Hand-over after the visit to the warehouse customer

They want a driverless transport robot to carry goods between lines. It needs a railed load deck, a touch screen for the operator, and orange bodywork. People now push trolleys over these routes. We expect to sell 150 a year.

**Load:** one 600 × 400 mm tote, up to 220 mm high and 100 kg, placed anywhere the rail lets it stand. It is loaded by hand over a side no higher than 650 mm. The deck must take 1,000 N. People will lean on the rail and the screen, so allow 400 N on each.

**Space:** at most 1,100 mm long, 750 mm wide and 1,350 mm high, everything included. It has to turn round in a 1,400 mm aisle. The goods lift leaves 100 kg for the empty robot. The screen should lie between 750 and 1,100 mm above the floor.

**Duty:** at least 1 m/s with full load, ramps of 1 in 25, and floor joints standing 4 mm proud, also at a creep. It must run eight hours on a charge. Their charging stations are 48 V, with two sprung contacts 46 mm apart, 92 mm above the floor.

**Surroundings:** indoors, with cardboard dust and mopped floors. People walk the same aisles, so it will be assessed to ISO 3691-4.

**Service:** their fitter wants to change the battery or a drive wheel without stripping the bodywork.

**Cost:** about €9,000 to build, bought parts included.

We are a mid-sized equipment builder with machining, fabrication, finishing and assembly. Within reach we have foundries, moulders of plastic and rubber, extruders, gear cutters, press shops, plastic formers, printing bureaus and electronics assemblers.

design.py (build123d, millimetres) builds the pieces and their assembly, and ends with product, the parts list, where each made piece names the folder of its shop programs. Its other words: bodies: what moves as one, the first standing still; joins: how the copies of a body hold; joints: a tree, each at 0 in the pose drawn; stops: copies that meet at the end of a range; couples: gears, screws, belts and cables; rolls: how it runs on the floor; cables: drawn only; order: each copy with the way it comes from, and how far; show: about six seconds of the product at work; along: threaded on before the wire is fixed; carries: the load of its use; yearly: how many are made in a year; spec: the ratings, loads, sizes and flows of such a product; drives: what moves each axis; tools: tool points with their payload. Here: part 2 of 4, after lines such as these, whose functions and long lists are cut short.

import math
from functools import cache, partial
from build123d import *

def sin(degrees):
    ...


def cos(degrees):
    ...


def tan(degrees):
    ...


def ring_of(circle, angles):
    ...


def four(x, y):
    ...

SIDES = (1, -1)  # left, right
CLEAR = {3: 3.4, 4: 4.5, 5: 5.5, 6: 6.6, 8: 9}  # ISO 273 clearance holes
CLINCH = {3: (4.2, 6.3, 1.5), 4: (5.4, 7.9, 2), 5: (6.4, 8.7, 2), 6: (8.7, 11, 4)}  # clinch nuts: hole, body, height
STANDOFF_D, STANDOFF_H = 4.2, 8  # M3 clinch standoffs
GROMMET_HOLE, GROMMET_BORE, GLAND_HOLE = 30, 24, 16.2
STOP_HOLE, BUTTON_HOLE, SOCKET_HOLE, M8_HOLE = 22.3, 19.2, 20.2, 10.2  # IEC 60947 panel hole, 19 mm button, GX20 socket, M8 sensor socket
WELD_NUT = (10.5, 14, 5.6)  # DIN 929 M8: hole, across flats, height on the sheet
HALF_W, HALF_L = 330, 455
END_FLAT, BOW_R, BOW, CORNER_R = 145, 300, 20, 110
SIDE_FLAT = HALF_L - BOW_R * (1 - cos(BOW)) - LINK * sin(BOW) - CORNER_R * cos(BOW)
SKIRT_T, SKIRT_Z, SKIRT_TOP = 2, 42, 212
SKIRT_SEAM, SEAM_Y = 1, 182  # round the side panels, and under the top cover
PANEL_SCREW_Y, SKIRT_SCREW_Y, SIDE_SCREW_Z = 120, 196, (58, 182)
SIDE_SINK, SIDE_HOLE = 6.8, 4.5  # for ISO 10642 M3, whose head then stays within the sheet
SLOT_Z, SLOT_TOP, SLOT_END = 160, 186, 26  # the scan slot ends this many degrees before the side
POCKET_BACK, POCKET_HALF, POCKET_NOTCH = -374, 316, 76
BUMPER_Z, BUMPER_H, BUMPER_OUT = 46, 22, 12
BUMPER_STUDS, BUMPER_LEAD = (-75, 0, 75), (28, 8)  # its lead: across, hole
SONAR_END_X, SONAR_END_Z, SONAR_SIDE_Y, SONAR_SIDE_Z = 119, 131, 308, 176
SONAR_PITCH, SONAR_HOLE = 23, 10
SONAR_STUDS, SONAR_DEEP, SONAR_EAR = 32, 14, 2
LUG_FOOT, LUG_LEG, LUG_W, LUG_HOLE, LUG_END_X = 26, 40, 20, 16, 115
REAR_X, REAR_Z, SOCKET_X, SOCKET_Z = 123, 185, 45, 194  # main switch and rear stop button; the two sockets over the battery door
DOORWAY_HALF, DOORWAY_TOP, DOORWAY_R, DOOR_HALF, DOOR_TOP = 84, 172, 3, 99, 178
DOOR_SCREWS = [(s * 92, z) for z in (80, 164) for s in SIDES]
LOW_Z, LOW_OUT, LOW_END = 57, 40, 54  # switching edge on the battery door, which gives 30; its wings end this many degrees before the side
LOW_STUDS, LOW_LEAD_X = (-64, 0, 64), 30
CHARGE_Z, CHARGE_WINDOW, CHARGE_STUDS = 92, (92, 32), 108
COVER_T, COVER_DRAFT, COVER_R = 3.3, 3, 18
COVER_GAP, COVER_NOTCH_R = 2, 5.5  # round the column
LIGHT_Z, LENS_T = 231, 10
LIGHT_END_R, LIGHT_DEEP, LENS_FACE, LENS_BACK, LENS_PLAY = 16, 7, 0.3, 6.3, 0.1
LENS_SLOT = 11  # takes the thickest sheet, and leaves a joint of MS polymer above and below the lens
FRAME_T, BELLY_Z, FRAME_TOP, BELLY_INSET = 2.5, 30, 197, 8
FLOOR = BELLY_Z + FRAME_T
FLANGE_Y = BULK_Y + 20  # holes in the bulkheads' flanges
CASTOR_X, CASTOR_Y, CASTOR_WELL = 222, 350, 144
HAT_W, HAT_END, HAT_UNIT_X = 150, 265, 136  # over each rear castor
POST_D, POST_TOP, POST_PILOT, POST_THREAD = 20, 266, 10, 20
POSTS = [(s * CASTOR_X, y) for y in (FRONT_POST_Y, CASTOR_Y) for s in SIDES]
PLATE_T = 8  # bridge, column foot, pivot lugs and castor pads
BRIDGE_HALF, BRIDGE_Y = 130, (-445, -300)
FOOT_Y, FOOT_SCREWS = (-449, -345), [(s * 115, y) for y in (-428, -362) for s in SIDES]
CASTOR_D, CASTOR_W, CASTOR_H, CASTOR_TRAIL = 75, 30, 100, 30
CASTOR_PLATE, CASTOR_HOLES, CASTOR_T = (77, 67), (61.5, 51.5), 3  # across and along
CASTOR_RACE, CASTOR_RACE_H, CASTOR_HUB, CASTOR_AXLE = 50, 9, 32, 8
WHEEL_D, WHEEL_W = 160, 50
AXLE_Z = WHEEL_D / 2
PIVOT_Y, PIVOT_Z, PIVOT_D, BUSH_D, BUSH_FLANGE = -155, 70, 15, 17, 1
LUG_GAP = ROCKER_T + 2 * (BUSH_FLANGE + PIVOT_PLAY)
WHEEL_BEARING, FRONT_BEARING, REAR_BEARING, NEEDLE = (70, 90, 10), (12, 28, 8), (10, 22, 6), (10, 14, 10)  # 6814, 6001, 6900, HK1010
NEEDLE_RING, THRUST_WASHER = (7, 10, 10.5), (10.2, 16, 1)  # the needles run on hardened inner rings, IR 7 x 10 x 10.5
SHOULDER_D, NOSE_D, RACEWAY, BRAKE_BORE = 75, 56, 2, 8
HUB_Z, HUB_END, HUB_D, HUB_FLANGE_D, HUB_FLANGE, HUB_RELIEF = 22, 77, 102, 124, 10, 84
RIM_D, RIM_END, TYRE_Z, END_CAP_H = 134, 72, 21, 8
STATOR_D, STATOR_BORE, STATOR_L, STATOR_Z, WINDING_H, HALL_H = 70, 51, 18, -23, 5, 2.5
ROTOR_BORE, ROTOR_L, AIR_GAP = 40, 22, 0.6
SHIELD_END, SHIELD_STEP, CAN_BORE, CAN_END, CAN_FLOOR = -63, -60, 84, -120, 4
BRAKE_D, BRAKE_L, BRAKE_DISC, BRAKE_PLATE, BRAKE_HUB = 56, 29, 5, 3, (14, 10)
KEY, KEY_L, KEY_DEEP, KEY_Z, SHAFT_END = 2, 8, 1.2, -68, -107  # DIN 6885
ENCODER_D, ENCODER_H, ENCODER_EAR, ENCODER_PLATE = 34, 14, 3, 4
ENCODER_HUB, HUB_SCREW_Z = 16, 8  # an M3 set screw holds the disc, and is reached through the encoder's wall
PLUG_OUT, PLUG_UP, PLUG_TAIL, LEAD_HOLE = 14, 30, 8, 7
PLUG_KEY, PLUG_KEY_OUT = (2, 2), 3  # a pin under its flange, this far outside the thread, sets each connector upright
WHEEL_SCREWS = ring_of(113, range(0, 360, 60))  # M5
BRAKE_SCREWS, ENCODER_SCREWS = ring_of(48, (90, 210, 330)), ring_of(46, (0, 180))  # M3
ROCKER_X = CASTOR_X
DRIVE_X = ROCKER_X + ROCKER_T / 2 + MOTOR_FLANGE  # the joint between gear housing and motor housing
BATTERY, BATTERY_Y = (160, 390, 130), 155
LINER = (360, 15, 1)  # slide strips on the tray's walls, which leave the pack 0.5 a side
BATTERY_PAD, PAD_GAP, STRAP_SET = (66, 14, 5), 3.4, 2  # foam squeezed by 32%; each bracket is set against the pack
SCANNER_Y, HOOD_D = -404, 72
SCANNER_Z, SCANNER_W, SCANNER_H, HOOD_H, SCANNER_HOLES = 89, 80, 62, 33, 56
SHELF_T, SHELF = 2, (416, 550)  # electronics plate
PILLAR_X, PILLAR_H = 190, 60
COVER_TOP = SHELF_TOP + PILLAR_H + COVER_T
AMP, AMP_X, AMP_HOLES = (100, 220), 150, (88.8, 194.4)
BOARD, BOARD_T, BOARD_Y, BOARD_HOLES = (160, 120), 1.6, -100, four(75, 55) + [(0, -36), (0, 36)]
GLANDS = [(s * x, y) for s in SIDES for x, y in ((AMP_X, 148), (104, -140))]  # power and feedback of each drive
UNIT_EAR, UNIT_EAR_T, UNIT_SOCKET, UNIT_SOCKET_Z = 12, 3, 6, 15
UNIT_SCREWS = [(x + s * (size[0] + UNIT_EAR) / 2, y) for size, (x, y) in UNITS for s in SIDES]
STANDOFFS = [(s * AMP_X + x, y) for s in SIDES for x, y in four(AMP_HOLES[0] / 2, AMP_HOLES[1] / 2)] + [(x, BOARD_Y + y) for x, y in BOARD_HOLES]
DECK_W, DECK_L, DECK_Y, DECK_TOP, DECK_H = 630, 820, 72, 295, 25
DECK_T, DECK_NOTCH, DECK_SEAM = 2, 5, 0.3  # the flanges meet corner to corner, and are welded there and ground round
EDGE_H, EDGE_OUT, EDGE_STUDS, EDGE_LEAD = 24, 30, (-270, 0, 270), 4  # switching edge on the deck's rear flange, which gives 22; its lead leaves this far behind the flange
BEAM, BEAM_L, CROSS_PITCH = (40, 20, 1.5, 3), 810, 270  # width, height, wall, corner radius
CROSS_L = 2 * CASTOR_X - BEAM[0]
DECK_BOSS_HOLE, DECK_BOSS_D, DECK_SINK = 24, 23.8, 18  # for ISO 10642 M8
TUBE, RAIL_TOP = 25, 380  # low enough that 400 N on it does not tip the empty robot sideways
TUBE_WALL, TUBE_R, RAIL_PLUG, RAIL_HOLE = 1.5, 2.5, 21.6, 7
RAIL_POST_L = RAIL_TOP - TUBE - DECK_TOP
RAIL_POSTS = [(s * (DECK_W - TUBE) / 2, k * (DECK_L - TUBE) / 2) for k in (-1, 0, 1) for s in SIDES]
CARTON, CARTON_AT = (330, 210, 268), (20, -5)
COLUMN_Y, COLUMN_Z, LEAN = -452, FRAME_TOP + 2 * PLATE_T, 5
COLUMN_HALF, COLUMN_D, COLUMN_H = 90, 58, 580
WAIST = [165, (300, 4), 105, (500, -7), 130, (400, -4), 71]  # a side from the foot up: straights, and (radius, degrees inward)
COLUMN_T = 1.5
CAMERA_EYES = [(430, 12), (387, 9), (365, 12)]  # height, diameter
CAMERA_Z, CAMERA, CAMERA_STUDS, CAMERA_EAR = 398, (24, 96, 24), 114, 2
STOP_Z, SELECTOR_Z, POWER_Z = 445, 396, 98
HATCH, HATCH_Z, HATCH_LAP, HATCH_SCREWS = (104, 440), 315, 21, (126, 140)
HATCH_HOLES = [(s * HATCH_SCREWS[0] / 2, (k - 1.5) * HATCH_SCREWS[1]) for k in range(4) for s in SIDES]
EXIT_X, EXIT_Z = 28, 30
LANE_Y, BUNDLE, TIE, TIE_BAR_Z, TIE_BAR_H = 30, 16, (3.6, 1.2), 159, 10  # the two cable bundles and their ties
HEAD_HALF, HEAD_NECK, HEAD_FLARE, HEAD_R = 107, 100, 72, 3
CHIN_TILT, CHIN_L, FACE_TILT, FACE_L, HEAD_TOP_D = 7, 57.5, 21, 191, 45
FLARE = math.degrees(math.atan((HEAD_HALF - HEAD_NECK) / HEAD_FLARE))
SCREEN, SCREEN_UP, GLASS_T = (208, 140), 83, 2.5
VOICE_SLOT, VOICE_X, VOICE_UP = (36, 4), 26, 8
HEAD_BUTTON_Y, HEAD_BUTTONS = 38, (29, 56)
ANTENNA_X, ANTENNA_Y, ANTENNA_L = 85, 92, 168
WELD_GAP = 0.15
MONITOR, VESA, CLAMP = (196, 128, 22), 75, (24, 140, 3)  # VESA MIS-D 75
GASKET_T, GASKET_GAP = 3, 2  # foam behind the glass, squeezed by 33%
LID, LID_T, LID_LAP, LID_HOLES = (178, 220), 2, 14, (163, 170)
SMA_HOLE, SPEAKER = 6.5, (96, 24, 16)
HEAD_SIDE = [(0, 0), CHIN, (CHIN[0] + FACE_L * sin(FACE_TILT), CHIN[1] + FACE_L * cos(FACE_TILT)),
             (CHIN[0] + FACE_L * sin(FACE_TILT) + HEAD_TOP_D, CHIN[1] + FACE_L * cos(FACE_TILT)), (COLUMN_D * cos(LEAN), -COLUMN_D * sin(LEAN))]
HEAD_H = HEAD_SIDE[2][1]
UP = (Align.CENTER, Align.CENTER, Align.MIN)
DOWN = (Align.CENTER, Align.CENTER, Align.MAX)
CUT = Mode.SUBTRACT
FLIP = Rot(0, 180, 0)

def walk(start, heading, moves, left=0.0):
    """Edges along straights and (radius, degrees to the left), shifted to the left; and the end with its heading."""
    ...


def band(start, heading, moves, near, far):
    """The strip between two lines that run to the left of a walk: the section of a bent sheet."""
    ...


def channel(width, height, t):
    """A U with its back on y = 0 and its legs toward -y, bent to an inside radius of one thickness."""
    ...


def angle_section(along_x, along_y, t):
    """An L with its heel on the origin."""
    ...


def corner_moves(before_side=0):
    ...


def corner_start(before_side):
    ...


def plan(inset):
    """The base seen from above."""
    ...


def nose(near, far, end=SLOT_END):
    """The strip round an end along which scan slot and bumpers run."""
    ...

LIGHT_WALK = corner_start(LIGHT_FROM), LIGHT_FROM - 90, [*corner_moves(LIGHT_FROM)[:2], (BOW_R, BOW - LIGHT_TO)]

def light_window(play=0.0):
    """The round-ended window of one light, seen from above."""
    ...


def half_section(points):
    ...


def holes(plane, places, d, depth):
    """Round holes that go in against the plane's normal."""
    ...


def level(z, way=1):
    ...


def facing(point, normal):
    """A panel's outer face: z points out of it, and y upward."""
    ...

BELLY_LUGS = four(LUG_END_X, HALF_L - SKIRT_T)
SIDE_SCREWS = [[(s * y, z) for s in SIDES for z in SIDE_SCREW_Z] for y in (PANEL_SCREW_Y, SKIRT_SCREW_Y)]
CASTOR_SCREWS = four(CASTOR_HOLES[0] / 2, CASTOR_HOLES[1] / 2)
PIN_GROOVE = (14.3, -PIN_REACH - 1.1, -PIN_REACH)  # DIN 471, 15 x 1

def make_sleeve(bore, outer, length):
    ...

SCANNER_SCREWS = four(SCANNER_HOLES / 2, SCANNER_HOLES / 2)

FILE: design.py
def make_electronics_plate():
    with BuildPart() as plate:
        with BuildSketch():
            RectangleRounded(*SHELF, 30)
            for places, d in ((four(PILLAR_X, FLANGE_Y), CLEAR[6]), (UNIT_SCREWS, CLINCH[4][0]), (STANDOFFS, STANDOFF_D), (GLANDS, GLAND_HOLE)):
                with Locations(*places):
                    Circle(d / 2, mode=CUT)
        extrude(amount=SHELF_T)
    return plate.part


def make_control_board():
    with BuildPart() as board:
        with BuildSketch():
            Rectangle(*BOARD)
            with Locations(*BOARD_HOLES):
                Circle(3.2 / 2, mode=CUT)
        extrude(amount=BOARD_T)
    return board.part


# ---------------------------------------------------------------- skirt and top cover

def sonar_faces(end):
    return [facing((s * SONAR_END_X, end * HALF_L, SONAR_END_Z), (0, end, 0)) for s in SIDES] + [facing((s * HALF_W, end * SONAR_SIDE_Y, SONAR_SIDE_Z), (s, 0, 0)) for s in SIDES]


SONAR_EYES = [(s * SONAR_PITCH / 2, 0) for s in SIDES]
SONAR_EARS = [(0, s * SONAR_STUDS / 2) for s in SIDES]
SIDE_FACES = [facing((s * HALF_W, 0, 0), (s, 0, 0)) for s in SIDES]
BUMPER_FACE = facing((0, -HALF_L, BUMPER_Z + BUMPER_H / 2), (0, -1, 0))
SWITCH_FACE, REAR_STOP_FACE = (facing((s * REAR_X, HALF_L, REAR_Z), (0, 1, 0)) for s in (-1, 1))
SOCKET_FACE, EDGE_SOCKET_FACE = (facing((s * SOCKET_X, HALF_L, SOCKET_Z), (0, 1, 0)) for s in SIDES)
DOOR_FACE = facing((0, HALF_L, 0), (0, 1, 0))
CHARGE_FACE = facing((0, HALF_L + SKIRT_T, CHARGE_Z), (0, 1, 0))
CHARGE_EARS = [(s * CHARGE_STUDS / 2, 0) for s in SIDES]
LOW_FACE = facing((0, HALF_L + SKIRT_T, LOW_Z), (0, 1, 0))


def skirt_section(end):
    side = SIDE_FLAT - SEAM_Y - SKIRT_SEAM
    moves = [side, *corner_moves(), 2 * END_FLAT, *corner_moves()[::-1], side]
    return Pos(0, 0, SKIRT_Z) * band((end * HALF_W, end * (SEAM_Y + SKIRT_SEAM)), end * 90, moves, 0, SKIRT_T)


def skirt_screws(end):
    return [facing((s * HALF_W, end * SKIRT_SCREW_Y, z), (s, 0, 0)) for s in SIDES for z in SIDE_SCREW_Z]


def countersinks(faces):
    section = half_section([(0, -SKIRT_T), (SIDE_HOLE, -SKIRT_T), (SIDE_HOLE, (SIDE_HOLE - SIDE_SINK) / 2), (SIDE_SINK, 0), (0, 0)])
    return [face.location * Solid.revolve(section, 360, Axis.Z) for face in faces]


def sonar_holes(end):
    return [hole for face in sonar_faces(end) for hole in holes(face, SONAR_EYES, SONAR_HOLE, SKIRT_T) + holes(face, SONAR_EARS, 3, SKIRT_T)]


def make_front_skirt():
    with BuildPart() as skirt:
        extrude(skirt_section(-1), SKIRT_TOP - SKIRT_Z, dir=(0, 0, 1))
        extrude(Pos(0, 0, SLOT_Z) * nose(-1, SKIRT_T + 1), SKIRT_TOP - SLOT_Z, dir=(0, 0, 1), mode=CUT)
        add(sonar_holes(-1) + countersinks(skirt_screws(-1)), mode=CUT)
        add(holes(BUMPER_FACE, [(x, 0) for x in BUMPER_STUDS], CLEAR[5], SKIRT_T) + holes(BUMPER_FACE, [(BUMPER_LEAD[0], 0)], BUMPER_LEAD[1], SKIRT_T), mode=CUT)
    return skirt.part


def make_skirt_brow():
    """Spans the scan slot; its ends are welded to the front skirt and ground flush."""
    with BuildPart() as brow:
        extrude(nose(0, SKIRT_T), SKIRT_TOP - SLOT_TOP, dir=(0, 0, 1))
    return brow.part


def make_rear_skirt():
    """Stays on for a battery change: the pack slides out through its doorway."""
    with BuildPart() as skirt:
        extrude(skirt_section(1), SKIRT_TOP - SKIRT_Z, dir=(0, 0, 1))
        add(sonar_holes(1) + countersinks(skirt_screws(1)), mode=CUT)
        with BuildSketch(DOOR_FACE):
            RectangleRounded(2 * DOORWAY_HALF, 2 * DOORWAY_TOP, DOORWAY_R)
        extrude(amount=-SKIRT_T, mode=CUT)
        add(holes(DOOR_FACE, DOOR_SCREWS, CLINCH[4][0], SKIRT_T), mode=CUT)
        for face, d in ((SWITCH_FACE, STOP_HOLE), (REAR_STOP_FACE, STOP_HOLE), (SOCKET_FACE, SOCKET_HOLE), (EDGE_SOCKET_FACE, M8_HOLE)):
            add(holes(face, [(0, 0)], d, SKIRT_T), mode=CUT)
    return skirt.part


def make_battery_door():
    """Carries the charging block and the low bumper, whose leads have a loop and a plug."""
    with BuildPart() as door:
        with BuildSketch():
            with Locations((0, SKIRT_Z)):
                RectangleRounded(2 * DOOR_HALF, DOOR_TOP - SKIRT_Z, 5, align=(Align.CENTER, Align.MIN))
            with Locations(*DOOR_SCREWS):
                Circle(CLEAR[4] / 2, mode=CUT)
            with Locations((0, CHARGE_Z)):
                RectangleRounded(*CHARGE_WINDOW, 4, mode=CUT)
                with Locations(*CHARGE_EARS):
                    Circle(4 / 2, mode=CUT)
            with Locations(*[(x, LOW_Z) for x in LOW_STUDS]):
                Circle(CLEAR[5] / 2, mode=CUT)
            with Locations((LOW_LEAD_X, LOW_Z)):
                Circle(BUMPER_LEAD[1] / 2, mode=CUT)
        extrude(amount=SKIRT_T)
    return door.part


def make_side_panel():
    """Comes off by itself for a wheel change; x is the robot's y, y its height, and z = 0 its outer face."""
    with BuildPart() as panel:
        with BuildSketch():
            with Locations((0, SKIRT_Z)):
                Rectangle(2 * SEAM_Y, SKIRT_TOP - SKIRT_Z, align=(Align.CENTER, Align.MIN))
        extrude(amount=-SKIRT_T)
        add(countersinks([Plane((x, y, 0)) for x, y in SIDE_SCREWS[0]]), mode=CUT)
    return panel.part


def make_pocket_floor():
    """Floor and back wall of the scan pocket, notched for the scanner's hood."""
    rise = SLOT_TOP - SLOT_Z + SKIRT_T
    with BuildPart() as floor:
        extrude(Plane((0, POCKET_BACK, 0), x_dir=(0, -1, 0), z_dir=(-1, 0, 0)) * angle_section(HALF_L + POCKET_BACK, rise, SKIRT_T), POCKET_HALF, both=True)
        extrude(plan(SKIRT_T), rise, dir=(0, 0, 1), mode=Mode.INTERSECT)
        with BuildSketch():
            with Locations((0, SCANNER_Y + POCKET_NOTCH / 2)):
                SlotCenterToCenter(POCKET_NOTCH, POCKET_NOTCH, rotation=90)
        extrude(amount=rise, mode=CUT)
    return floor.part


def make_pocket_roof():
    with BuildPart() as roof:
        with BuildSketch():
            add(plan(SKIRT_T))
            with Locations((0, POCKET_BACK)):
                Rectangle(2 * POCKET_HALF, HALF_L, align=(Align.CENTER, Align.MAX), mode=Mode.INTERSECT)
        extrude(amount=SKIRT_T)
    return roof.part


def make_skirt_lug():
    with BuildPart() as lug:
        extrude(Plane.XZ * angle_section(LUG_FOOT, LUG_LEG, SKIRT_T), LUG_W / 2, both=True)
        add(holes(level(SKIRT_T), [(LUG_HOLE, 0)], CLINCH[5][0], SKIRT_T), mode=CUT)
    return lug.part


@cache
def dome(wall, low):
    """The top cover's outside, or with a wall its inside, from the height low up."""
    with BuildPart(mode=Mode.PRIVATE) as solid:
        extrude(Pos(0, 0, low) * plan(wall + (low - SKIRT_TOP) * tan(COVER_DRAFT)), COVER_TOP - wall - low, dir=(0, 0, 1), taper=COVER_DRAFT)
        fillet(solid.edges().group_by(Axis.Z)[-1], COVER_R - wall)
    return solid.part


NOTCH_HALF = COLUMN_HALF + COVER_GAP
NOTCH_BACK = COLUMN_Y + (COLUMN_D + (COVER_TOP - COLUMN_Z) * sin(LEAN)) / cos(LEAN) + COVER_GAP
POST_HOLE = POST_D + 8  # a welded post may stand 3 off its place


def make_top_cover():
    with BuildPart() as cover:
        add(dome(0, SKIRT_TOP + SKIRT_SEAM))
        add(dome(COVER_T, SKIRT_TOP - 10), mode=CUT)
        with BuildSketch(level(COVER_TOP)):
            with Locations((0, -HALF_L)):
                RectangleRounded(2 * NOTCH_HALF, 2 * (NOTCH_BACK + HALF_L), COVER_NOTCH_R)
        extrude(amount=SKIRT_TOP - COVER_TOP, mode=CUT)
        add(holes(level(COVER_TOP), POSTS, POST_HOLE, COVER_T) + holes(level(COVER_TOP), four(PILLAR_X, FLANGE_Y), CLEAR[8], COVER_T), mode=CUT)
        for turn in (Rot(), FLIP):
            extrude(Pos(0, 0, LIGHT_Z) * turn * light_window(), LENS_SLOT / 2, both=True, mode=CUT)
    return cover.part


def make_lens():
    """Drawn for the right corner; turned over, it fits the left."""
    with BuildPart() as lens:
        with BuildSketch():
            add(plan(LENS_FACE))
            add(plan(LENS_BACK), mode=CUT)
            add(light_window(LENS_PLAY), mode=Mode.INTERSECT)
        extrude(amount=LENS_T / 2, both=True)
    return lens.part


# ---------------------------------------------------------------- deck and rail

DECK_BOSSES = [(x, y - DECK_Y) for x, y in POSTS]
EDGE_FACE = facing((0, DECK_L / 2, -DECK_H / 2), (0, 1, 0))


def make_deck_tray():
    """Its origin is the middle of its top face."""
    with BuildPart() as tray:
        extrude(Plane.XZ * channel(DECK_W, DECK_H, DECK_T), DECK_L / 2 - DECK_NOTCH, both=True)
        extrude(Plane.YZ * channel(DECK_L, DECK_H, DECK_T), DECK_W / 2 - DECK_NOTCH, both=True)
        with BuildSketch(level(-DECK_H)):  # below their bends the flanges run on into the corners
            with GridLocations(DECK_W - DECK_T, 0, 2, 1):
                Rectangle(DECK_T, DECK_L - 2 * (DECK_T + DECK_SEAM))
            with GridLocations(0, DECK_L - DECK_T, 1, 2):
                Rectangle(DECK_W - 2 * (DECK_T + DECK_SEAM), DECK_T)
        extrude(amount=DECK_H - DECK_NOTCH)
        add(holes(Plane.XY, DECK_BOSSES, DECK_BOSS_HOLE, DECK_T) + holes(Plane.XY, RAIL_POSTS, RAIL_HOLE, DECK_T), mode=CUT)
        add(holes(EDGE_FACE, [(x, 0) for x in EDGE_STUDS], CLEAR[5], DECK_T), mode=CUT)
    return tray.part


def tube_section(width, height, wall, radius):
    with BuildSketch(mode=Mode.PRIVATE) as section:
        RectangleRounded(width, height, radius)
        RectangleRounded(width - 2 * wall, height - 2 * wall, radius - wall, mode=CUT)
    return section.sketch


BEAM_HOLES = [(0, y) for _, y in DECK_BOSSES[::2]]
RAIL_TUBE = (TUBE, TUBE, TUBE_WALL, TUBE_R)


def make_long_beam():
    with BuildPart() as beam:
        extrude(Plane.XZ * tube_section(*BEAM), BEAM_L / 2, both=True)
        add(holes(level(BEAM[1] / 2), BEAM_HOLES, DECK_BOSS_HOLE, BEAM[1]), mode=CUT)
    return beam.part


def make_cross_beam():
    with BuildPart() as beam:
        extrude(Plane.YZ * tube_section(*BEAM), CROSS_L / 2, both=True)
    return beam.part


DECK_BOSS_H = DECK_TOP - POST_TOP
DECK_BOSS = [(CLEAR[8], -DECK_BOSS_H), (DECK_BOSS_D, -DECK_BOSS_H, 0.5), (DECK_BOSS_D, 0, 0.3), (DECK_SINK, 0), (CLEAR[8], (CLEAR[8] - DECK_SINK) / 2)]


def make_deck_boss():
    with BuildPart() as boss:
        revolve(half_section(DECK_BOSS), Axis.Z)
    return boss.part


def mitred_rail(length):
    """A top rail along x, whose long side is at -y."""
    with BuildPart() as rail:
        extrude(Plane.YZ * tube_section(*RAIL_TUBE), length / 2, both=True)
        with BuildSketch():
            Trapezoid(length, TUBE, 45)
        extrude(amount=TUBE, both=True, mode=Mode.INTERSECT)
    return rail.part


def make_side_rail():
    return mitred_rail(DECK_L)


def make_end_rail():
    return mitred_rail(DECK_W)


def make_cross_rail():
    """Sawn square, and welded between the side rails. It keeps the tote's weight on the drive wheels."""
    with BuildPart() as rail:
        extrude(Plane.YZ * tube_section(*RAIL_TUBE), DECK_W / 2 - TUBE, both=True)
    return rail.part


def make_rail_post():
    with BuildPart() as post:
        extrude(tube_section(*RAIL_TUBE), RAIL_POST_L)
    return post.part


def make_post_plug():
    """Welded flush into the foot of a rail post."""
    with BuildPart() as plug:
        with BuildSketch():
            RectangleRounded(RAIL_PLUG, RAIL_PLUG, 2)
            Circle(6 / 2, mode=CUT)
        extrude(amount=PLATE_T)
    return plug.part


# ---------------------------------------------------------------- column and head

COLUMN = Location((0, COLUMN_Y, COLUMN_Z), (-LEAN, 0, 0))
HEAD = Pos((COLUMN * Pos(0, 0, COLUMN_H)).position)
COLUMN_FRONT, COLUMN_BACK = facing((0, 0, 0), (0, -1, 0)), facing((0, COLUMN_D, 0), (0, 1, 0))
CAMERA_EARS = [(0, CAMERA_Z + s * CAMERA_STUDS / 2) for s in SIDES]
EXITS = [(s * EXIT_X, EXIT_Z) for s in SIDES]


def column_side_face(side, height):
    """The outer face of the left (1) or right (-1) side wall at that height, half way to the back."""
    edge = next(e for e in walk((COLUMN_HALF, 0), 90, WAIST)[0] if (e @ 1).Y > height)
    way = edge % 0
    at = edge @ 0 + way * ((height - (edge @ 0).Y) / way.Y)
    return facing((side * at.X, COLUMN_D / 2, height), (side * way.Y, 0, -way.X))


def column_outline(low):
    edges, top, _ = walk((COLUMN_HALF, 0), 90, WAIST)
    with BuildSketch(mode=Mode.PRIVATE) as outline:
        add(Face(Wire(edges + Wire.make_polygon([top, (top.X, COLUMN_H), (0, COLUMN_H), (0, 0), (COLUMN_HALF, 0)], close=False).edges())))
        mirror(about=Plane.YZ)
        Rectangle(4 * COLUMN_HALF, 2 * low, mode=CUT)
    return outline.sketch


def make_column_front():
    with BuildPart() as front:
        extrude(COLUMN_FRONT * column_outline(0.2), COLUMN_T, dir=(0, 1, 0))
        for height, d in CAMERA_EYES:
            add(holes(COLUMN_FRONT, [(0, height)], d, COLUMN_T), mode=CUT)
        add(holes(COLUMN_FRONT, CAMERA_EARS, 3, COLUMN_T), mode=CUT)
    return front.part


def make_column_back():
    with BuildPart() as back:
        extrude(COLUMN_BACK * column_outline(COLUMN_D * tan(LEAN)), COLUMN_T, dir=(0, -1, 0))
        with BuildSketch(COLUMN_BACK):  # service opening
            with Locations((0, HATCH_Z)):
                RectangleRounded(*HATCH, 12)
        extrude(amount=-COLUMN_T, mode=CUT)
        for places, d in (([(x, HATCH_Z + z) for x, z in HATCH_HOLES], CLINCH[4][0]), (EXITS, GROMMET_HOLE)):
            add(holes(COLUMN_BACK, places, d, COLUMN_T), mode=CUT)
    return back.part


def column_side(side, openings):
    moves = [(m[0], side * m[1]) if isinstance(m, tuple) else m for m in WAIST]
    with BuildPart() as wall:
        extrude(Plane.XZ.offset(-COLUMN_T) * band((side * COLUMN_HALF, 0), 90, moves, 0, side * COLUMN_T), COLUMN_D - 2 * COLUMN_T, dir=(0, 1, 0))
        split(bisect_by=Plane((0, 0, 0), z_dir=(0, -sin(LEAN), cos(LEAN))))  # the lower edge stands level on the foot
        for height, d in openings:
            add(holes(column_side_face(side, height).offset(1), [(0, 0)], d, COLUMN_T + 2), mode=CUT)
    return wall.part


def make_column_left():
    return column_side(1, [(STOP_Z, STOP_HOLE), (SELECTOR_Z, STOP_HOLE)])


def make_column_right():
    return column_side(-1, [(POWER_Z, BUTTON_HOLE)])


def make_column_foot():
    with BuildPart() as foot:
        with BuildSketch():
            with Locations((0, sum(FOOT_Y) / 2)):
                RectangleRounded(2 * BRIDGE_HALF, FOOT_Y[1] - FOOT_Y[0], 12)
            with Locations((0, COLUMN_Y + COLUMN_D / 2)):  # it reaches under the front wall; drain and vent
                Rectangle(2 * COLUMN_HALF, COLUMN_D)
                SlotOverall(140, 30, mode=CUT)
            with Locations(*FOOT_SCREWS):
                Circle(CLEAR[8] / 2, mode=CUT)
        extrude(amount=PLATE_T)
    return foot.part


def make_tie_bar():
    """Welded between the side walls."""
    with BuildPart() as bar:
        with BuildSketch():
            Rectangle(2 * (COLUMN_HALF - COLUMN_T - WELD_GAP), TIE_BAR_H)
            with GridLocations(2 * EXIT_X, 0, 2, 1), GridLocations(BUNDLE + TIE[1], 0, 2, 1):
                Rectangle(2 * TIE[1], TIE[0] + 1.2, mode=CUT)
        extrude(amount=COLUMN_T)
    return bar.part


def make_service_cover():
    with BuildPart() as cover:
        with BuildSketch():
            RectangleRounded(HATCH[0] + 2 * HATCH_LAP, HATCH[1] + 2 * HATCH_LAP, 10)
            with Locations(*HATCH_HOLES):
                Circle(CLEAR[4] / 2, mode=CUT)
        extrude(amount=COLUMN_T)
    return cover.part

def head_face(a, b, along):
    """The head's outer face from corner a to corner b of its side view, so far along it."""
    start, end = (Vector(0, *HEAD_SIDE[k]) for k in (a, b))
    way = (end - start).normalized()
    return facing(start + way * along, (0, -way.Z, way.Y))


def right_cheek_face(height):
    return facing((-HEAD_NECK - height * tan(FLARE), HEAD_BUTTON_Y, height), (-cos(FLARE), 0, -sin(FLARE)))


CHIN_FACE, SCREEN_FACE, LID_FACE = head_face(0, 1, VOICE_UP), head_face(1, 2, SCREEN_UP), head_face(3, 4, math.dist(*HEAD_SIDE[3:]) / 2)
LID_SCREWS = four(LID_HOLES[0] / 2, LID_HOLES[1] / 2)
VESA_SCREWS = four(VESA / 2, VESA / 2)
ANTENNAS = [(s * ANTENNA_X, ANTENNA_Y) for s in SIDES]
CHIN_BEND, BROW_BEND = CHIN_TILT + FACE_TILT, 90 - FACE_TILT
CHIN_LEG, BROW_LEG = HEAD_R * tan(CHIN_BEND / 2), HEAD_R * tan(BROW_BEND / 2)
HEAD_WALK = (0, 0), 90 + CHIN_TILT, [CHIN_L - CHIN_LEG, (HEAD_R, -CHIN_BEND), FACE_L - CHIN_LEG - BROW_LEG, (HEAD_R, -BROW_BEND), HEAD_TOP_D - BROW_LEG]


def between_cheeks():
    """Seen from the front."""
    inside = COLUMN_T + WELD_GAP
    half = [(2 * HEAD_NECK - HEAD_HALF - inside, -HEAD_FLARE), (HEAD_HALF - inside, HEAD_FLARE), (HEAD_HALF - inside, 2 * HEAD_H)]
    return Plane.XZ * Face(Wire.make_polygon(half + [(-x, z) for x, z in half[::-1]]))


def make_head_front():
    """Chin, screen face and top."""
    with BuildPart() as front:
        extrude(Plane.YZ * band(*HEAD_WALK, 0, -COLUMN_T), HEAD_HALF, both=True)
        extrude(between_cheeks(), HEAD_H, both=True, mode=Mode.INTERSECT)
        with BuildSketch(SCREEN_FACE):
            RectangleRounded(MONITOR[0] + 1, MONITOR[1] + 1, 2)
        with BuildSketch(CHIN_FACE):
            with GridLocations(2 * VOICE_X, 0, 2, 1):
                SlotOverall(*VOICE_SLOT)
        extrude(amount=-COLUMN_T, mode=CUT)
        add(holes(level(HEAD_H), ANTENNAS, SMA_HOLE, COLUMN_T), mode=CUT)
    return front.part


def make_head_back():
    """All of it."""
    under_top = COLUMN_T + 0.4
    with BuildPart() as back:
        with BuildSketch(LID_FACE):
            with Locations((0, -under_top / 2)):
                Rectangle(2 * HEAD_HALF, math.dist(*HEAD_SIDE[3:]) - under_top)
            RectangleRounded(LID[0] - 2 * LID_LAP, LID[1] - 2 * LID_LAP, 8, mode=CUT)
            with Locations(*LID_SCREWS):
                Circle(CLINCH[4][0] / 2, mode=CUT)
        extrude(amount=-COLUMN_T)
        extrude(between_cheeks(), HEAD_H, both=True, mode=Mode.INTERSECT)
    return back.part


def head_cheek(side, buttons):
    moves = [2 * HEAD_FLARE / cos(FLARE) - HEAD_R * tan(FLARE / 2), (HEAD_R, side * FLARE), HEAD_H]
    edges, top, _ = walk(*HEAD_WALK)
    with BuildPart() as cheek:
        extrude(Plane.XZ * band((side * (2 * HEAD_NECK - HEAD_HALF), -HEAD_FLARE), 90 - side * FLARE, moves, 0, side * COLUMN_T), HEAD_H, both=True)
        extrude(Plane.YZ * Face(Wire(edges + Wire.make_polygon([top, HEAD_SIDE[4], HEAD_SIDE[0]], close=False).edges())), HEAD_H, both=True, mode=Mode.INTERSECT)
        for height in buttons:
            add(holes(right_cheek_face(height), [(0, 0)], BUTTON_HOLE, COLUMN_T), mode=CUT)
    return cheek.part


def make_head_left():
    return head_cheek(1, [])


def make_head_right():
    return head_cheek(-1, HEAD_BUTTONS)


def make_head_lid():
    with BuildPart() as lid:
        with BuildSketch():
            RectangleRounded(*LID, 10)
            with Locations(*LID_SCREWS):
                Circle(CLEAR[4] / 2, mode=CUT)
        extrude(amount=LID_T)
    return lid.part


def make_screen_clamp():
    """Its legs stand on the inside of the screen face and draw the monitor onto its gasket; z = 0 is the monitor's back."""
    wide, long, t = CLAMP
    with BuildPart() as clamp:
        extrude(Plane((0, 0, -t), x_dir=(0, 1, 0), z_dir=(-1, 0, 0)) * channel(long, MONITOR[2] - GASKET_GAP - COLUMN_T + t, t), wide / 2, both=True)
        add(holes(Plane.XY, [(0, s * VESA / 2) for s in SIDES], CLEAR[4], t), mode=CUT)
    return clamp.part


# ---------------------------------------------------------------- bought: fasteners and bearings

HEX_KEY = {3: 2.5, 4: 3, 5: 4, 6: 5, 8: 6}
NUT = {3: (5.5, 2.4), 4: (7, 3.2), 5: (8, 4.7), 6: (10, 5.2), 8: (13, 6.8)}  # ISO 4032: across flats, height


def hexagon(across_flats, z):
    return Pos(0, 0, z) * Face(Wire.make_polygon(ring_of(across_flats / cos(30), range(0, 360, 60))))


def make_screw(head, d, length, key):
    with BuildPart() as screw:
        revolve(half_section([(0, -length), (d, -length, 0.12 * d), *head]), Axis.Z)
        extrude(hexagon(key, head[-1][1]), 0.4 * d, dir=(0, 0, -1), mode=CUT)
    return screw.part


@cache
def make_cap_screw(d, length):
    wide = {3: 5.5, 4: 7, 5: 8.5, 6: 10, 8: 13}[d]
    return make_screw([(d, 0), (wide, 0), (wide, d, 0.1 * d), (0, d)], d, length, HEX_KEY[d])


@cache
def make_button_screw(d, length):
    wide, high = {4: 7.6, 5: 9.5, 6: 10.5}[d], 0.55 * d
    return make_screw([(d, 0), (wide, 0), (wide, 0.15 * high), (0.85 * wide, 0.6 * high), (0.55 * wide, high), (0, high)], d, length, HEX_KEY[d - 1])


def make_countersunk_screw(d, length):
    return make_screw([(d, -0.62 * d), (2.24 * d, 0), (0, 0)], d, length, 0.625 * d)


def make_set_screw(d, length):
    return make_screw([(d, 0, 0.1 * d), (0, 0)], d, length, d / 2)


@cache
def make_nut(d, across_flats=None, height=None):
    with BuildPart() as nut:
        extrude(hexagon(across_flats or NUT[d][0], 0), height or NUT[d][1], dir=(0, 0, 1))
        Hole(d / 2)
    return nut.part


def make_weld_nut():
    hole, across_flats, high = WELD_NUT
    with BuildPart() as nut:
        extrude(hexagon(across_flats, 0), high, dir=(0, 0, 1))
        Cylinder(hole / 2 - 0.05, 0.9, align=DOWN)
        Hole(8 / 2)
    return nut.part


@cache
def make_clinch_nut(d):
    shank, body, high = CLINCH[d]
    with BuildPart() as nut:
        revolve(half_section([(d, -0.9), (shank, -0.9), (shank, 0), (body, 0), (body, high), (d, high)]), Axis.Z)
    return nut.part


def make_pin(d, length):
    with BuildPart() as pin:
        revolve(half_section([(0, 0), (d, 0, 0.1 * d), (d, length, 0.1 * d), (0, length)]), Axis.Z)
    return pin.part


def make_stud(d, length):
    with BuildPart() as stud:
        revolve(half_section([(0, 0), (d, 0), (d, length, 0.12 * d), (0, length)]), Axis.Z)
    return stud.part


def make_pillar():
    with BuildPart() as pillar:
        extrude(hexagon(10, 0), PILLAR_H, dir=(0, 0, 1))
        Cylinder(6 / 2, 10, align=DOWN)
        add(holes(level(PILLAR_H), [(0, 0)], 6, 12), mode=CUT)
    return pillar.part


def make_gland():
    """With its sealing ring and dome nut; z = 0 is the panel's face."""
    with BuildPart() as gland:
        revolve(half_section([(11, -7), (16, -7, 0.5), (16, 0), (19, 0), (19, 5.5), (16, 5.5), (16, 8), (21, 8), (21, 23, 4), (7.5, 23), (7.5, 12), (11, 12)]), Axis.Z)
    return gland.part


def make_cable_tie():
    """Drawn closed round a bundle, whose axis is z, and round the tie bar on its -y side."""
    wide, t = TIE
    with BuildPart() as tie:
        with BuildSketch():
            with Locations((0, -COLUMN_T / 2)):
                RectangleRounded(BUNDLE + 2 * t, BUNDLE + COLUMN_T + 2 * t, t + 0.3)
                RectangleRounded(BUNDLE, BUNDLE + COLUMN_T, 0.3, mode=CUT)
        extrude(amount=wide / 2, both=True)
        with Locations((0, BUNDLE / 2 + 2.3, 0)):  # ratchet head
            Box(6.4, 4.6, 6.2)
    return tie.part


def make_grommet(panel):
    lip, wide = 2.2, GROMMET_HOLE + 7
    with BuildPart() as grommet:
        revolve(half_section([(GROMMET_BORE, lip, 1), (wide, lip, 1), (wide, 0), (GROMMET_HOLE, 0), (GROMMET_HOLE, -panel), (wide, -panel), (wide, -panel - lip, 1), (GROMMET_BORE, -panel - lip, 1)]), Axis.Z)
    return grommet.part


def bearing_split(size):
    return size[0] + 0.32 * (size[1] - size[0])


def raceway(d, wide, deep):
    """Where the balls run in the inner ring's groove; it keeps the rings together along their axis."""
    return [(d, 0.3 * wide), (d - deep, 0.3 * wide), (d - deep, 0.7 * wide), (d, 0.7 * wide)]


def make_inner_ring(size, groove_deep=0):
    bore, _, wide = size
    track = raceway(bearing_split(size), wide, groove_deep) if groove_deep else []
    with BuildPart() as ring:
        revolve(half_section([(bore, 0, 0.3), (bearing_split(size), 0), *track, (bearing_split(size), wide), (bore, wide, 0.3)]), Axis.Z)
    return ring.part


def make_outer_ring(size, groove_deep=0):
    """With its balls, cage and sunk seals."""
    bore, outer, wide = size
    gap, lip = bearing_split(size) + 0.1, outer - 0.3 * (outer - bore)
    balls = [(d, z + math.copysign(0.03, wide / 2 - z)) for d, z in raceway(gap, wide, groove_deep)[::-1]] if groove_deep else []
    with BuildPart() as ring:
        revolve(half_section([(gap, 0.3), (lip, 0.3), (lip, 0), (outer, 0, 0.3), (outer, wide, 0.3), (lip, wide), (lip, wide - 0.3), (gap, wide - 0.3), *balls]), Axis.Z)
    return ring.part


def make_needle_ring():
    bore, outer, wide = NEEDLE_RING
    with BuildPart() as ring:
        revolve(half_section([(bore, 0, 0.3), (outer, 0, 0.3), (outer, wide, 0.3), (bore, wide, 0.3)]), Axis.Z)
    return ring.part


def make_wave_washer(size, waves):
    inside, outside, t, high = size
    rims = [Edge.make_spline([(d / 2 * cos(a), d / 2 * sin(a), (high - t) / 2 * (1 + cos(waves * a))) for a in range(0, 360, 30 // waves)], periodic=True) for d in (inside, outside)]
    with BuildPart() as washer:
        extrude(Face.make_surface_from_curves(*rims), amount=t, dir=(0, 0, 1))
    return washer.part


def make_bush():
    with BuildPart() as bush:
        revolve(half_section([(PIVOT_D, -8), (BUSH_D, -8, 0.4), (BUSH_D, 0), (23, 0), (23, BUSH_FLANGE), (PIVOT_D, BUSH_FLANGE)]), Axis.Z)
    return bush.part


def make_circlip():
    with BuildPart() as clip:
        with BuildSketch():
            Circle(8.9)
            with Locations((0, -8.9)):
                RectangleRounded(10, 3.8, 1.5)
            Circle(PIN_GROOVE[0] / 2, mode=CUT)
            Rectangle(3.3, 12, align=(Align.CENTER, Align.MAX), mode=CUT)
        extrude(amount=1)
    return clip.part


def make_hub_seal():
    outer = WHEEL_BEARING[1]
    with BuildPart() as seal:
        revolve(half_section([(SHOULDER_D + 2, 0), (outer, 0), (outer, 8, 0.5), (outer - 4, 8), (outer - 4, 2), (SHOULDER_D + 5, 2), (SHOULDER_D + 4, 6), (SHOULDER_D, 6), (SHOULDER_D, 5)]), Axis.Z)
    return seal.part


def make_end_cap():
    """A rubber-coated steel cup, whose hollow faces the spindle."""
    outer = WHEEL_BEARING[1]
    with BuildPart() as cap:
        revolve(half_section([(outer - 5, 0), (outer, 0, 0.8), (outer, END_CAP_H, 0.5), (0, END_CAP_H), (0, END_CAP_H - 2), (outer - 5, END_CAP_H - 2)]), Axis.Z)
    return cap.part


def make_key():
    with BuildPart() as key:
        with BuildSketch():
            SlotOverall(KEY_L, KEY)
        extrude(amount=KEY)
    return key.part


# ---------------------------------------------------------------- bought: running gear

def make_castor_plate():
    floor = 2 * CASTOR_T + CASTOR_RACE_H
    with BuildPart() as plate:
        with BuildSketch():
            RectangleRounded(*CASTOR_PLATE, 6)
            with Locations(*CASTOR_SCREWS):
                Circle(8.2 / 2, mode=CUT)
        extrude(amount=-CASTOR_T)
        revolve(half_section([(0, -CASTOR_T), (36, -CASTOR_T), (46, -6.5), (10, -6.5), (10, -floor - 0.2), (15, -floor - 0.2), (10, -floor - 2.6), (0, -floor - 2.6)]), Axis.Z)  # upper race and king pin
    return plate.part


CASTOR_AXLE_AT = Location((-CASTOR_TRAIL, 0, CASTOR_D / 2 - CASTOR_H), (90, 0, 0))


def make_castor_fork():
    top, wide = -CASTOR_T - CASTOR_RACE_H, CASTOR_HUB + 2 * CASTOR_T
    with BuildPart() as fork:
        extrude(Plane.YZ.shift_origin((0, 0, top)) * channel(wide, CASTOR_H, CASTOR_T), CASTOR_D, both=True)
        with BuildSketch(Plane.XZ):
            Polygon((CASTOR_RACE / 2, top), (-CASTOR_RACE / 2, top), (-CASTOR_TRAIL - 11, -60), (-CASTOR_TRAIL - 7, -73), (-CASTOR_TRAIL + 7, -73), (CASTOR_RACE / 2, top - CASTOR_RACE_H), align=None)
        extrude(amount=CASTOR_D, both=True, mode=Mode.INTERSECT)
        with Locations((0, 0, top)):  # lower race
            Cone(CASTOR_RACE / 2, 0.46 * CASTOR_RACE, CASTOR_RACE_H / 2, align=UP)
            Cylinder(5.1, 2 * CASTOR_RACE_H, mode=CUT)
        with Locations(CASTOR_AXLE_AT):
            Cylinder(CASTOR_AXLE / 2, wide)
        for side in SIDES:  # bolt head and nut
            extrude(CASTOR_AXLE_AT * hexagon(13, side * wide / 2), 5, dir=(0, -side, 0))
    return fork.part


def make_castor_wheel():
    half = [(CASTOR_AXLE + 0.2, CASTOR_HUB / 2 - 0.2), (18, CASTOR_HUB / 2 - 0.2), (18, 5), (50, 5), (50, CASTOR_W / 2), (CASTOR_D, CASTOR_W / 2, 3)]
    with BuildPart() as wheel:
        revolve(half_section(half + [(d, -z, *c) for d, z, *c in half[::-1]]), Axis.Z)
    return wheel.part


def make_rim():
    seat, edge = HUB_Z + HUB_FLANGE, TYRE_Z + WHEEL_W
    with BuildPart() as rim:
        revolve(half_section([(HUB_D, seat, 0.5), (HUB_FLANGE_D + 1, seat), (HUB_FLANGE_D + 1, TYRE_Z), (RIM_D, TYRE_Z), (RIM_D, edge), (RIM_D - 2, RIM_END), (HUB_D, RIM_END)]), Axis.Z)
        add(holes(level(RIM_END), WHEEL_SCREWS, CLEAR[5], RIM_END - seat), mode=CUT)
    return rim.part


def make_tyre():
    with BuildPart() as tyre:
        revolve(half_section([(RIM_D, TYRE_Z), (WHEEL_D, TYRE_Z), (WHEEL_D, TYRE_Z + WHEEL_W), (RIM_D, TYRE_Z + WHEEL_W)]), Axis.Z)
        fillet(tyre.edges().filter_by(GeomType.CIRCLE).group_by(SortBy.RADIUS)[-1], 4)
    return tyre.part


def make_stator():
    with BuildPart() as stator:
        with BuildSketch():
            Circle(STATOR_D / 2)
            Circle(STATOR_BORE / 2, mode=CUT)
            with PolarLocations(STATOR_BORE / 2, 18):
                Rectangle(2.4, 1.2, mode=CUT)
        extrude(amount=-STATOR_L)
    return stator.part


def make_windings():
    """The end windings, and the turns that lie in the slot mouths between them."""
    inner, outer = STATOR_BORE + 0.4, STATOR_D - 4
    with BuildPart() as windings:
        for z, way in ((0, 1), (-STATOR_L, -1)):
            revolve(half_section([(inner, z), (outer, z), (outer, z + way * WINDING_H, 1.5), (inner, z + way * WINDING_H, 1.5)]), Axis.Z)
        with PolarLocations(STATOR_BORE / 2 + 0.8, 18):
            Box(0.8, 1.2, STATOR_L, align=DOWN)
    return windings.part


def make_hall_board():
    return make_sleeve(STATOR_BORE + 0.4, STATOR_D - 4, HALL_H)


def make_rotor():
    r = STATOR_BORE / 2 - AIR_GAP
    with BuildPart() as rotor:
        with BuildSketch():
            Circle(r)
            Circle(ROTOR_BORE / 2, mode=CUT)
            with PolarLocations(r, 20):  # between the magnets
                Rectangle(5, 0.5, mode=CUT)
        extrude(amount=-ROTOR_L)
    return rotor.part


def make_brake_body():
    low = BRAKE_DISC + BRAKE_PLATE + 0.15
    with BuildPart() as body:
        revolve(half_section([(BRAKE_HUB[0] + 1, low), (BRAKE_D, low), (BRAKE_D, BRAKE_L, 0.5), (BRAKE_HUB[0] + 1, BRAKE_L)]), Axis.Z)
        add(holes(level(low), BRAKE_SCREWS, 5.5, low))  # spacer sleeves
        add(holes(level(BRAKE_L), BRAKE_SCREWS, 3.2, BRAKE_L), mode=CUT)
    return body.part


def make_brake_armature():
    with BuildPart() as plate:
        Cylinder(BRAKE_D / 2 - 0.5, BRAKE_PLATE, align=UP)
        add(holes(level(BRAKE_PLATE), [(0, 0)], BRAKE_HUB[0] + 1, BRAKE_PLATE) + holes(level(BRAKE_PLATE), BRAKE_SCREWS, 5.9, BRAKE_PLATE), mode=CUT)
    return plate.part


def make_brake_disc():
    with BuildPart() as disc:
        Cylinder(20, BRAKE_DISC, align=UP)
        Cylinder(BRAKE_HUB[0] / 2, BRAKE_HUB[1], align=UP)
        Hole(BRAKE_BORE / 2)
        Box(KEY, BRAKE_BORE / 2 + 1, BRAKE_HUB[1], align=(Align.CENTER, Align.MIN, Align.MIN), mode=CUT)
    return disc.part


HUB_SCREW_FACE = Plane((0, ENCODER_HUB / 2, HUB_SCREW_Z), x_dir=(1, 0, 0), z_dir=(0, 1, 0))
HUB_SCREW_L = (ENCODER_HUB - BRAKE_BORE) / 2


def make_encoder_body():
    with BuildPart() as body:
        with BuildSketch():
            SlotCenterToCenter(2 * ENCODER_SCREWS[0][0], 8)
        extrude(amount=ENCODER_EAR)
        Cylinder(ENCODER_D / 2, ENCODER_H, align=UP)
        revolve(half_section([(0, 0), (13, 0), (13, 1.5), (ENCODER_D - 4, 1.5), (ENCODER_D - 4, ENCODER_H - 2), (0, ENCODER_H - 2)]), Axis.Z, mode=CUT)
        add(holes(level(ENCODER_EAR), ENCODER_SCREWS, CLEAR[3], ENCODER_EAR), mode=CUT)
        add(holes(HUB_SCREW_FACE.offset((ENCODER_D - ENCODER_HUB) / 2), [(0, 0)], CLEAR[4], 3), mode=CUT)
    return body.part


def make_encoder_disc():
    with BuildPart() as disc:
        revolve(half_section([(BRAKE_BORE, 1), (12, 1), (12, 4), (26, 4), (26, 4.6), (ENCODER_HUB, 4.6), (ENCODER_HUB, 11), (BRAKE_BORE, 11)]), Axis.Z)
        add(holes(HUB_SCREW_FACE, [(0, 0)], 3, ENCODER_HUB / 2), mode=CUT)
    return disc.part


def make_drive_plug(thread_d, flange, body, elbow):
    with BuildPart() as plug:
        Cylinder(thread_d / 2, PLUG_TAIL, align=DOWN)
        Cylinder(flange / 2, 3, align=UP)
        add(holes(Plane.XY, [(0, thread_d / 2 + PLUG_KEY_OUT)], *PLUG_KEY))
        Cylinder(body / 2, PLUG_OUT + body / 2, align=UP)
        with Locations(Location((0, 0, PLUG_OUT), (-90, 0, 0))):
            Cylinder(elbow / 2, PLUG_UP, align=UP)
    return plug.part


# ---------------------------------------------------------------- bought: electrics

BATTERY_PLUG, CHARGE_PORT_Z = (58, 100, 22), 80  # across, up, standing out; the charge port lies under it


def make_battery():
    with BuildPart() as battery:
        Box(*BATTERY, align=UP)
        fillet(battery.edges(), 4)
        with Locations(*[(BATTERY_PLUG[0], BATTERY[1] / 2, z) for z in (BATTERY_PLUG[1], CHARGE_PORT_Z)]):
            Box(32, BATTERY_PLUG[2], 18, align=(Align.CENTER, Align.MIN, Align.CENTER))
        with Locations((-BATTERY_PLUG[0], BATTERY[1] / 2, BATTERY[2] / 2)):  # pull handle
            Box(10, 26, 90, align=(Align.CENTER, Align.MIN, Align.CENTER))
            Box(10, 18, 74, align=(Align.CENTER, Align.MIN, Align.CENTER), mode=CUT)
    return battery.part


def make_battery_pad():
    """At its free thickness; z = 0 is the bracket's lip."""
    with BuildPart() as pad:
        Box(*BATTERY_PAD, align=DOWN)
    return pad.part


def make_tray_liner():
    """z = 0 is the tray's wall."""
    with BuildPart() as liner:
        Box(*LINER, align=UP)
    return liner.part


def make_unit(size, fins=0):
    """A boxed unit with two screw ears and a row of keyed sockets on each long side."""
    long, wide, high = size
    with BuildPart() as unit:
        Box(*size, align=UP)
        fillet(unit.edges().filter_by(Axis.Z), 4)
        Box(long + 2 * UNIT_EAR, wide / 2, UNIT_EAR_T, align=UP)
        with Locations((0, 0, UNIT_SOCKET_Z)):
            Box(long - 14, wide + 2 * UNIT_SOCKET, 14)
        if fins:
            with Locations((0, 0, high)), GridLocations((long - 10) / fins, 0, fins, 1):
                Box(5, wide, 7, align=DOWN, mode=CUT)
        add(holes(level(UNIT_EAR_T), [(s * (long + UNIT_EAR) / 2, 0) for s in SIDES], CLEAR[4], UNIT_EAR_T), mode=CUT)
    return unit.part


def make_amplifier():
    with BuildPart() as board:
        Box(*AMP, BOARD_T, align=UP)
        for x, y, wide, deep, high in ((-26, 104, 22, 12, 22), (0, 104, 22, 12, 22), (26, 104, 22, 12, 14), (22, -104, 30, 12, 14), (-20, -104, 24, 12, 12)):  # terminals and sockets
            with Locations((x, y, BOARD_T)):
                Box(wide, deep, high, align=UP)
        add(holes(level(BOARD_T), four(AMP_HOLES[0] / 2, AMP_HOLES[1] / 2), 3.2, BOARD_T), mode=CUT)
    return board.part


def make_amplifier_sink():
    with BuildPart() as sink:
        with Locations((0, -18, 0)):
            Box(90, 128, 33, align=UP)
            with Locations((0, 0, 6)), GridLocations(0, 8.4, 1, 15):
                Box(90, 6.4, 33, align=UP, mode=CUT)
        with Locations((15, 63, 0)):  # bus capacitor
            Cylinder(17.5, 39, align=UP)
    return sink.part


SCANNER_PLUG = (20, SCANNER_W / 2 + 14, 35)


def make_scanner():
    with BuildPart() as scanner:
        with BuildSketch():
            RectangleRounded(SCANNER_W, SCANNER_W, 10)
        extrude(amount=SCANNER_H)
        revolve(half_section([(0, SCANNER_H), (HOOD_D - 10, SCANNER_H), (HOOD_D, SCANNER_H + HOOD_H - 4), (HOOD_D, SCANNER_H + HOOD_H, 1), (0, SCANNER_H + HOOD_H)]), Axis.Z)
        add(holes(facing((0, SCANNER_PLUG[1], SCANNER_PLUG[2]), (0, 1, 0)), [(s * SCANNER_PLUG[0], 0) for s in SIDES], 15, 15))  # M12 sockets
        add(holes(level(0, -1), SCANNER_SCREWS, 5, 9), mode=CUT)
    return scanner.part


def make_sonar():
    """z = 0 is the skirt's outer face."""
    with BuildPart() as sonar:
        with Locations((0, 0, -SKIRT_T)):
            Box(SONAR_PITCH + 17, 20, SONAR_DEEP, align=DOWN)
            Box(12, SONAR_STUDS + 10, SONAR_EAR, align=DOWN)
        add(holes(Plane.XY, SONAR_EYES, SONAR_HOLE - 0.4, SKIRT_T))
        add(holes(level(-SKIRT_T), SONAR_EARS, CLEAR[3], SONAR_EAR), mode=CUT)
    return sonar.part


def make_bumper():
    """A switching edge on a carrier strip, formed to the skirt, with three studs."""
    with BuildPart() as bumper:
        extrude(Pos(0, 0, BUMPER_Z) * nose(-BUMPER_OUT, 0), BUMPER_H, dir=(0, 0, 1))
        outer = Wire(walk(corner_start(0), -90, [*corner_moves(), 2 * END_FLAT, *corner_moves()[::-1]], -BUMPER_OUT)[0])
        fillet([e for e in bumper.edges() if abs((e % 0).Z) < 0.1 and outer.distance_to(((e @ 0.5).X, (e @ 0.5).Y, 0)) < 0.01], 7)
        add(holes(BUMPER_FACE, [(x, 0) for x in BUMPER_STUDS], 5, 9))
        add(holes(BUMPER_FACE, [(BUMPER_LEAD[0], 0)], BUMPER_LEAD[1] - 1, 6))  # moulded sleeve of its lead
    return bumper.part


def make_rear_bumper():
    """A hollow switching edge on a carrier strip, with round ends and three studs; z = 0 is the deck's flange."""
    with BuildPart() as bumper:
        with BuildSketch(Plane.XZ) as outline:
            Rectangle(DECK_W, EDGE_OUT, align=(Align.CENTER, Align.MIN))
            fillet(outline.vertices().group_by(Axis.Y)[-1], EDGE_OUT - 8)
        extrude(amount=EDGE_H / 2, both=True)
        fillet([e for e in bumper.edges() if abs((e % 0.5).Y) < 0.1 and (e @ 0.5).Z > 1], 6)
        add(holes(Plane.XY, [(x, 0) for x in EDGE_STUDS], 5, 9))
    return bumper.part


def make_low_bumper():
    """A hollow switching edge on a formed carrier, with three studs. It comes off with the battery door."""
    with BuildPart() as bumper:
        with BuildSketch(level(LOW_Z)) as outline:
            add(nose(-LOW_OUT - SKIRT_T, 0, LOW_END), rotation=180)
            fillet([v for v in outline.vertices() if abs(v.X) > HALF_W - LOW_OUT], LOW_OUT - 8)
            Rectangle(2 * (DOOR_HALF + SKIRT_SEAM), 2 * (HALF_L + SKIRT_T), mode=CUT)
        extrude(amount=EDGE_H / 2, both=True)
        carrier = plan(-SKIRT_T - 8)
        fillet([e for e in bumper.edges() if abs((e % 0.5).Z) < 0.1 and carrier.distance_to(((e @ 0.5).X, (e @ 0.5).Y, 0)) > 0.1], 6)
        add(holes(LOW_FACE, [(x, 0) for x in LOW_STUDS], 5, 9))
        add(holes(LOW_FACE, [(LOW_LEAD_X, 0)], BUMPER_LEAD[1] - 1, 6))  # moulded sleeve of its lead
    return bumper.part


def make_light_strip():
    with BuildPart() as strip:
        extrude(band(*LIGHT_WALK, LENS_BACK, LENS_BACK + 2.5), 4, both=True)
    return strip.part


CHARGE_PAD, CHARGE_PADS = (34, 22, 4), [(s * CHARGE_WINDOW[0] / 4, 0) for s in SIDES]


def make_charge_block():
    with BuildPart() as block:
        with BuildSketch(level(-SKIRT_T)):
            RectangleRounded(CHARGE_STUDS + 14, CHARGE_WINDOW[1] + 10, 4)
        extrude(amount=-3)
        with BuildSketch(level(4)):
            RectangleRounded(CHARGE_WINDOW[0] - 1, CHARGE_WINDOW[1] - 1, 4)
        extrude(amount=-24)
        with Locations(*[(x, y, 4) for x, y in CHARGE_PADS]):
            Box(*CHARGE_PAD[:2], 2, align=DOWN, mode=CUT)
        add(holes(level(-SKIRT_T), CHARGE_EARS, CLEAR[4], 3), mode=CUT)
    return block.part


def make_charge_pad():
    with BuildPart() as pad:
        Box(*CHARGE_PAD, align=UP)
        chamfer(pad.edges().group_by(Axis.Z)[-1], 1)
    return pad.part


STEM_D = 16


def make_panel_body(barrel, behind, collar, high, stem=0):
    """The part of a panel device that goes in from the front; z = 0 is the panel's face."""
    with BuildPart() as body:
        revolve(half_section([(0, -behind), (barrel, -behind, 0.5), (barrel, 0), (collar, 0), (collar, high, 0.3 * min(high, 4)), (0, high)]), Axis.Z)
        if stem:
            Cylinder(STEM_D / 2, high + stem, align=UP)
    return body.part


def make_stop_head():
    with BuildPart() as head:
        revolve(half_section([(0, 0), (24, 0), (40, 7), (40, 19), (0, 19)]), Axis.Z)
        fillet(head.edges().group_by(Axis.Z)[-1], 5)
        Cylinder(STEM_D / 2, 6, align=UP, mode=CUT)
    return head.part


def make_knob(high):
    with BuildPart() as knob:
        Cylinder(12, 4, align=UP)
        with BuildSketch():
            SlotOverall(32, 10, rotation=90)
        extrude(amount=high)
    return knob.part


CONTACTS_DEEP = 45


def make_contact_block(wide=30, high=40):
    """Fixing ring and contacts of a 22 mm device; z = 0 is the panel's back."""
    with BuildPart() as block:
        Cylinder(14.5, 14, align=DOWN)
        with Locations((0, 0, -14)):
            Box(wide, high, CONTACTS_DEEP - 14, align=DOWN)
        add(holes(Plane.XY, [(0, 0)], 22, 13), mode=CUT)
    return block.part


def make_camera():
    """In the place of the column's front face."""
    with BuildPart() as camera:
        with Locations((0, CAMERA_Z, -COLUMN_T)):
            Box(*CAMERA, align=DOWN)
            Box(12, CAMERA_STUDS + 10, CAMERA_EAR, align=DOWN)
        for height, d in CAMERA_EYES:
            add(holes(Plane.XY, [(0, height)], d - 0.6, COLUMN_T))
        add(holes(level(-COLUMN_T), CAMERA_EARS, CLEAR[3], CAMERA_EAR), mode=CUT)
    return camera.part


def make_monitor():
    with BuildPart() as monitor:
        with BuildSketch():
            RectangleRounded(*SCREEN, 4)
        extrude(amount=GLASS_T)
        with BuildSketch(level(GLASS_T)):  # the display lies sunk in its black border
            Rectangle(SCREEN[0] - 16, SCREEN[1] - 20)
        extrude(amount=-0.5, mode=CUT)
        with BuildSketch():
            RectangleRounded(*MONITOR[:2], 3)
        extrude(amount=-MONITOR[2])
        add(holes(level(-MONITOR[2], -1), VESA_SCREWS, 4, 8), mode=CUT)
    return monitor.part


def make_screen_gasket():
    """At its free thickness; z = 0 is the back of the glass."""
    with BuildPart() as gasket:
        with BuildSketch():
            RectangleRounded(*SCREEN, 4)
            RectangleRounded(SCREEN[0] - 10, SCREEN[1] - 10, 1, mode=CUT)
        extrude(amount=-GASKET_T)
    return gasket.part


def make_speaker():
    with BuildPart() as speaker:
        Box(*SPEAKER, align=DOWN)
        with BuildSketch():  # the cone, behind a ring of foam tape
            SlotOverall(SPEAKER[0] - 6, SPEAKER[1] - 3)
        extrude(amount=-2, mode=CUT)
    return speaker.part


def make_antenna():
    with BuildPart() as antenna:
        revolve(half_section([(0, -9), (6.35, -9), (6.35, 0), (10, 0), (10, 28), (8, 34), (5, ANTENNA_L, 1.5), (0, ANTENNA_L)]), Axis.Z)
    return antenna.part


def make_carton():
    with BuildPart() as carton:
        Box(*CARTON, align=UP)
        with Locations((0, 0, CARTON[2])):  # the gap between its flaps
            Box(CARTON[0], 2, 2, align=DOWN, mode=CUT)
    return carton.part


# ---------------------------------------------------------------- places

def on(place, points, z=0.0, turn=Rot()):
    """Places at points of a face or of a placed piece."""
    base = place.location if isinstance(place, Plane) else place
    return [base * Pos(x, y, z) * turn for x, y in points]


def on_each(places, points, z=0.0, turn=Rot()):
    return [spot for place in places for spot in on(place, points, z, turn)]


def across(x, y, z, way=1):
    """A place whose z points across the robot, and whose y points up."""
    return facing((x, y, z), (way, 0, 0)).location


HERE = Location()
MIDDLE = [(0, 0)]
DRIVES = [across(s * DRIVE_X, 0, AXLE_Z, s) for s in SIDES]
PIVOTS = [across(s * ROCKER_X, PIVOT_Y, PIVOT_Z, s) for s in SIDES]
BRAKES = on_each(DRIVES, MIDDLE, SHIELD_END, FLIP)
CASTOR_PLATES = on(HERE, four(CASTOR_X, CASTOR_Y), CASTOR_H)
CASTORS = on_each(CASTOR_PLATES, MIDDLE, 0, Rot(0, 0, -90))
PADS = CASTOR_PLATES[:2]
HATS = [Location((s * CASTOR_X, CASTOR_Y, CASTOR_H + FRAME_T), (0, 0, 90 - 90 * s)) for s in SIDES]
HAT_UNITS = on_each(HATS, [(HAT_UNIT_X - CASTOR_X, 0)])
LUG_X = (LUG_GAP + PLATE_T) / 2
SKIRT_LUGS = [Location((x, y, FLOOR), (0, 0, 90 if y < 0 else -90)) for x, y in BELLY_LUGS]
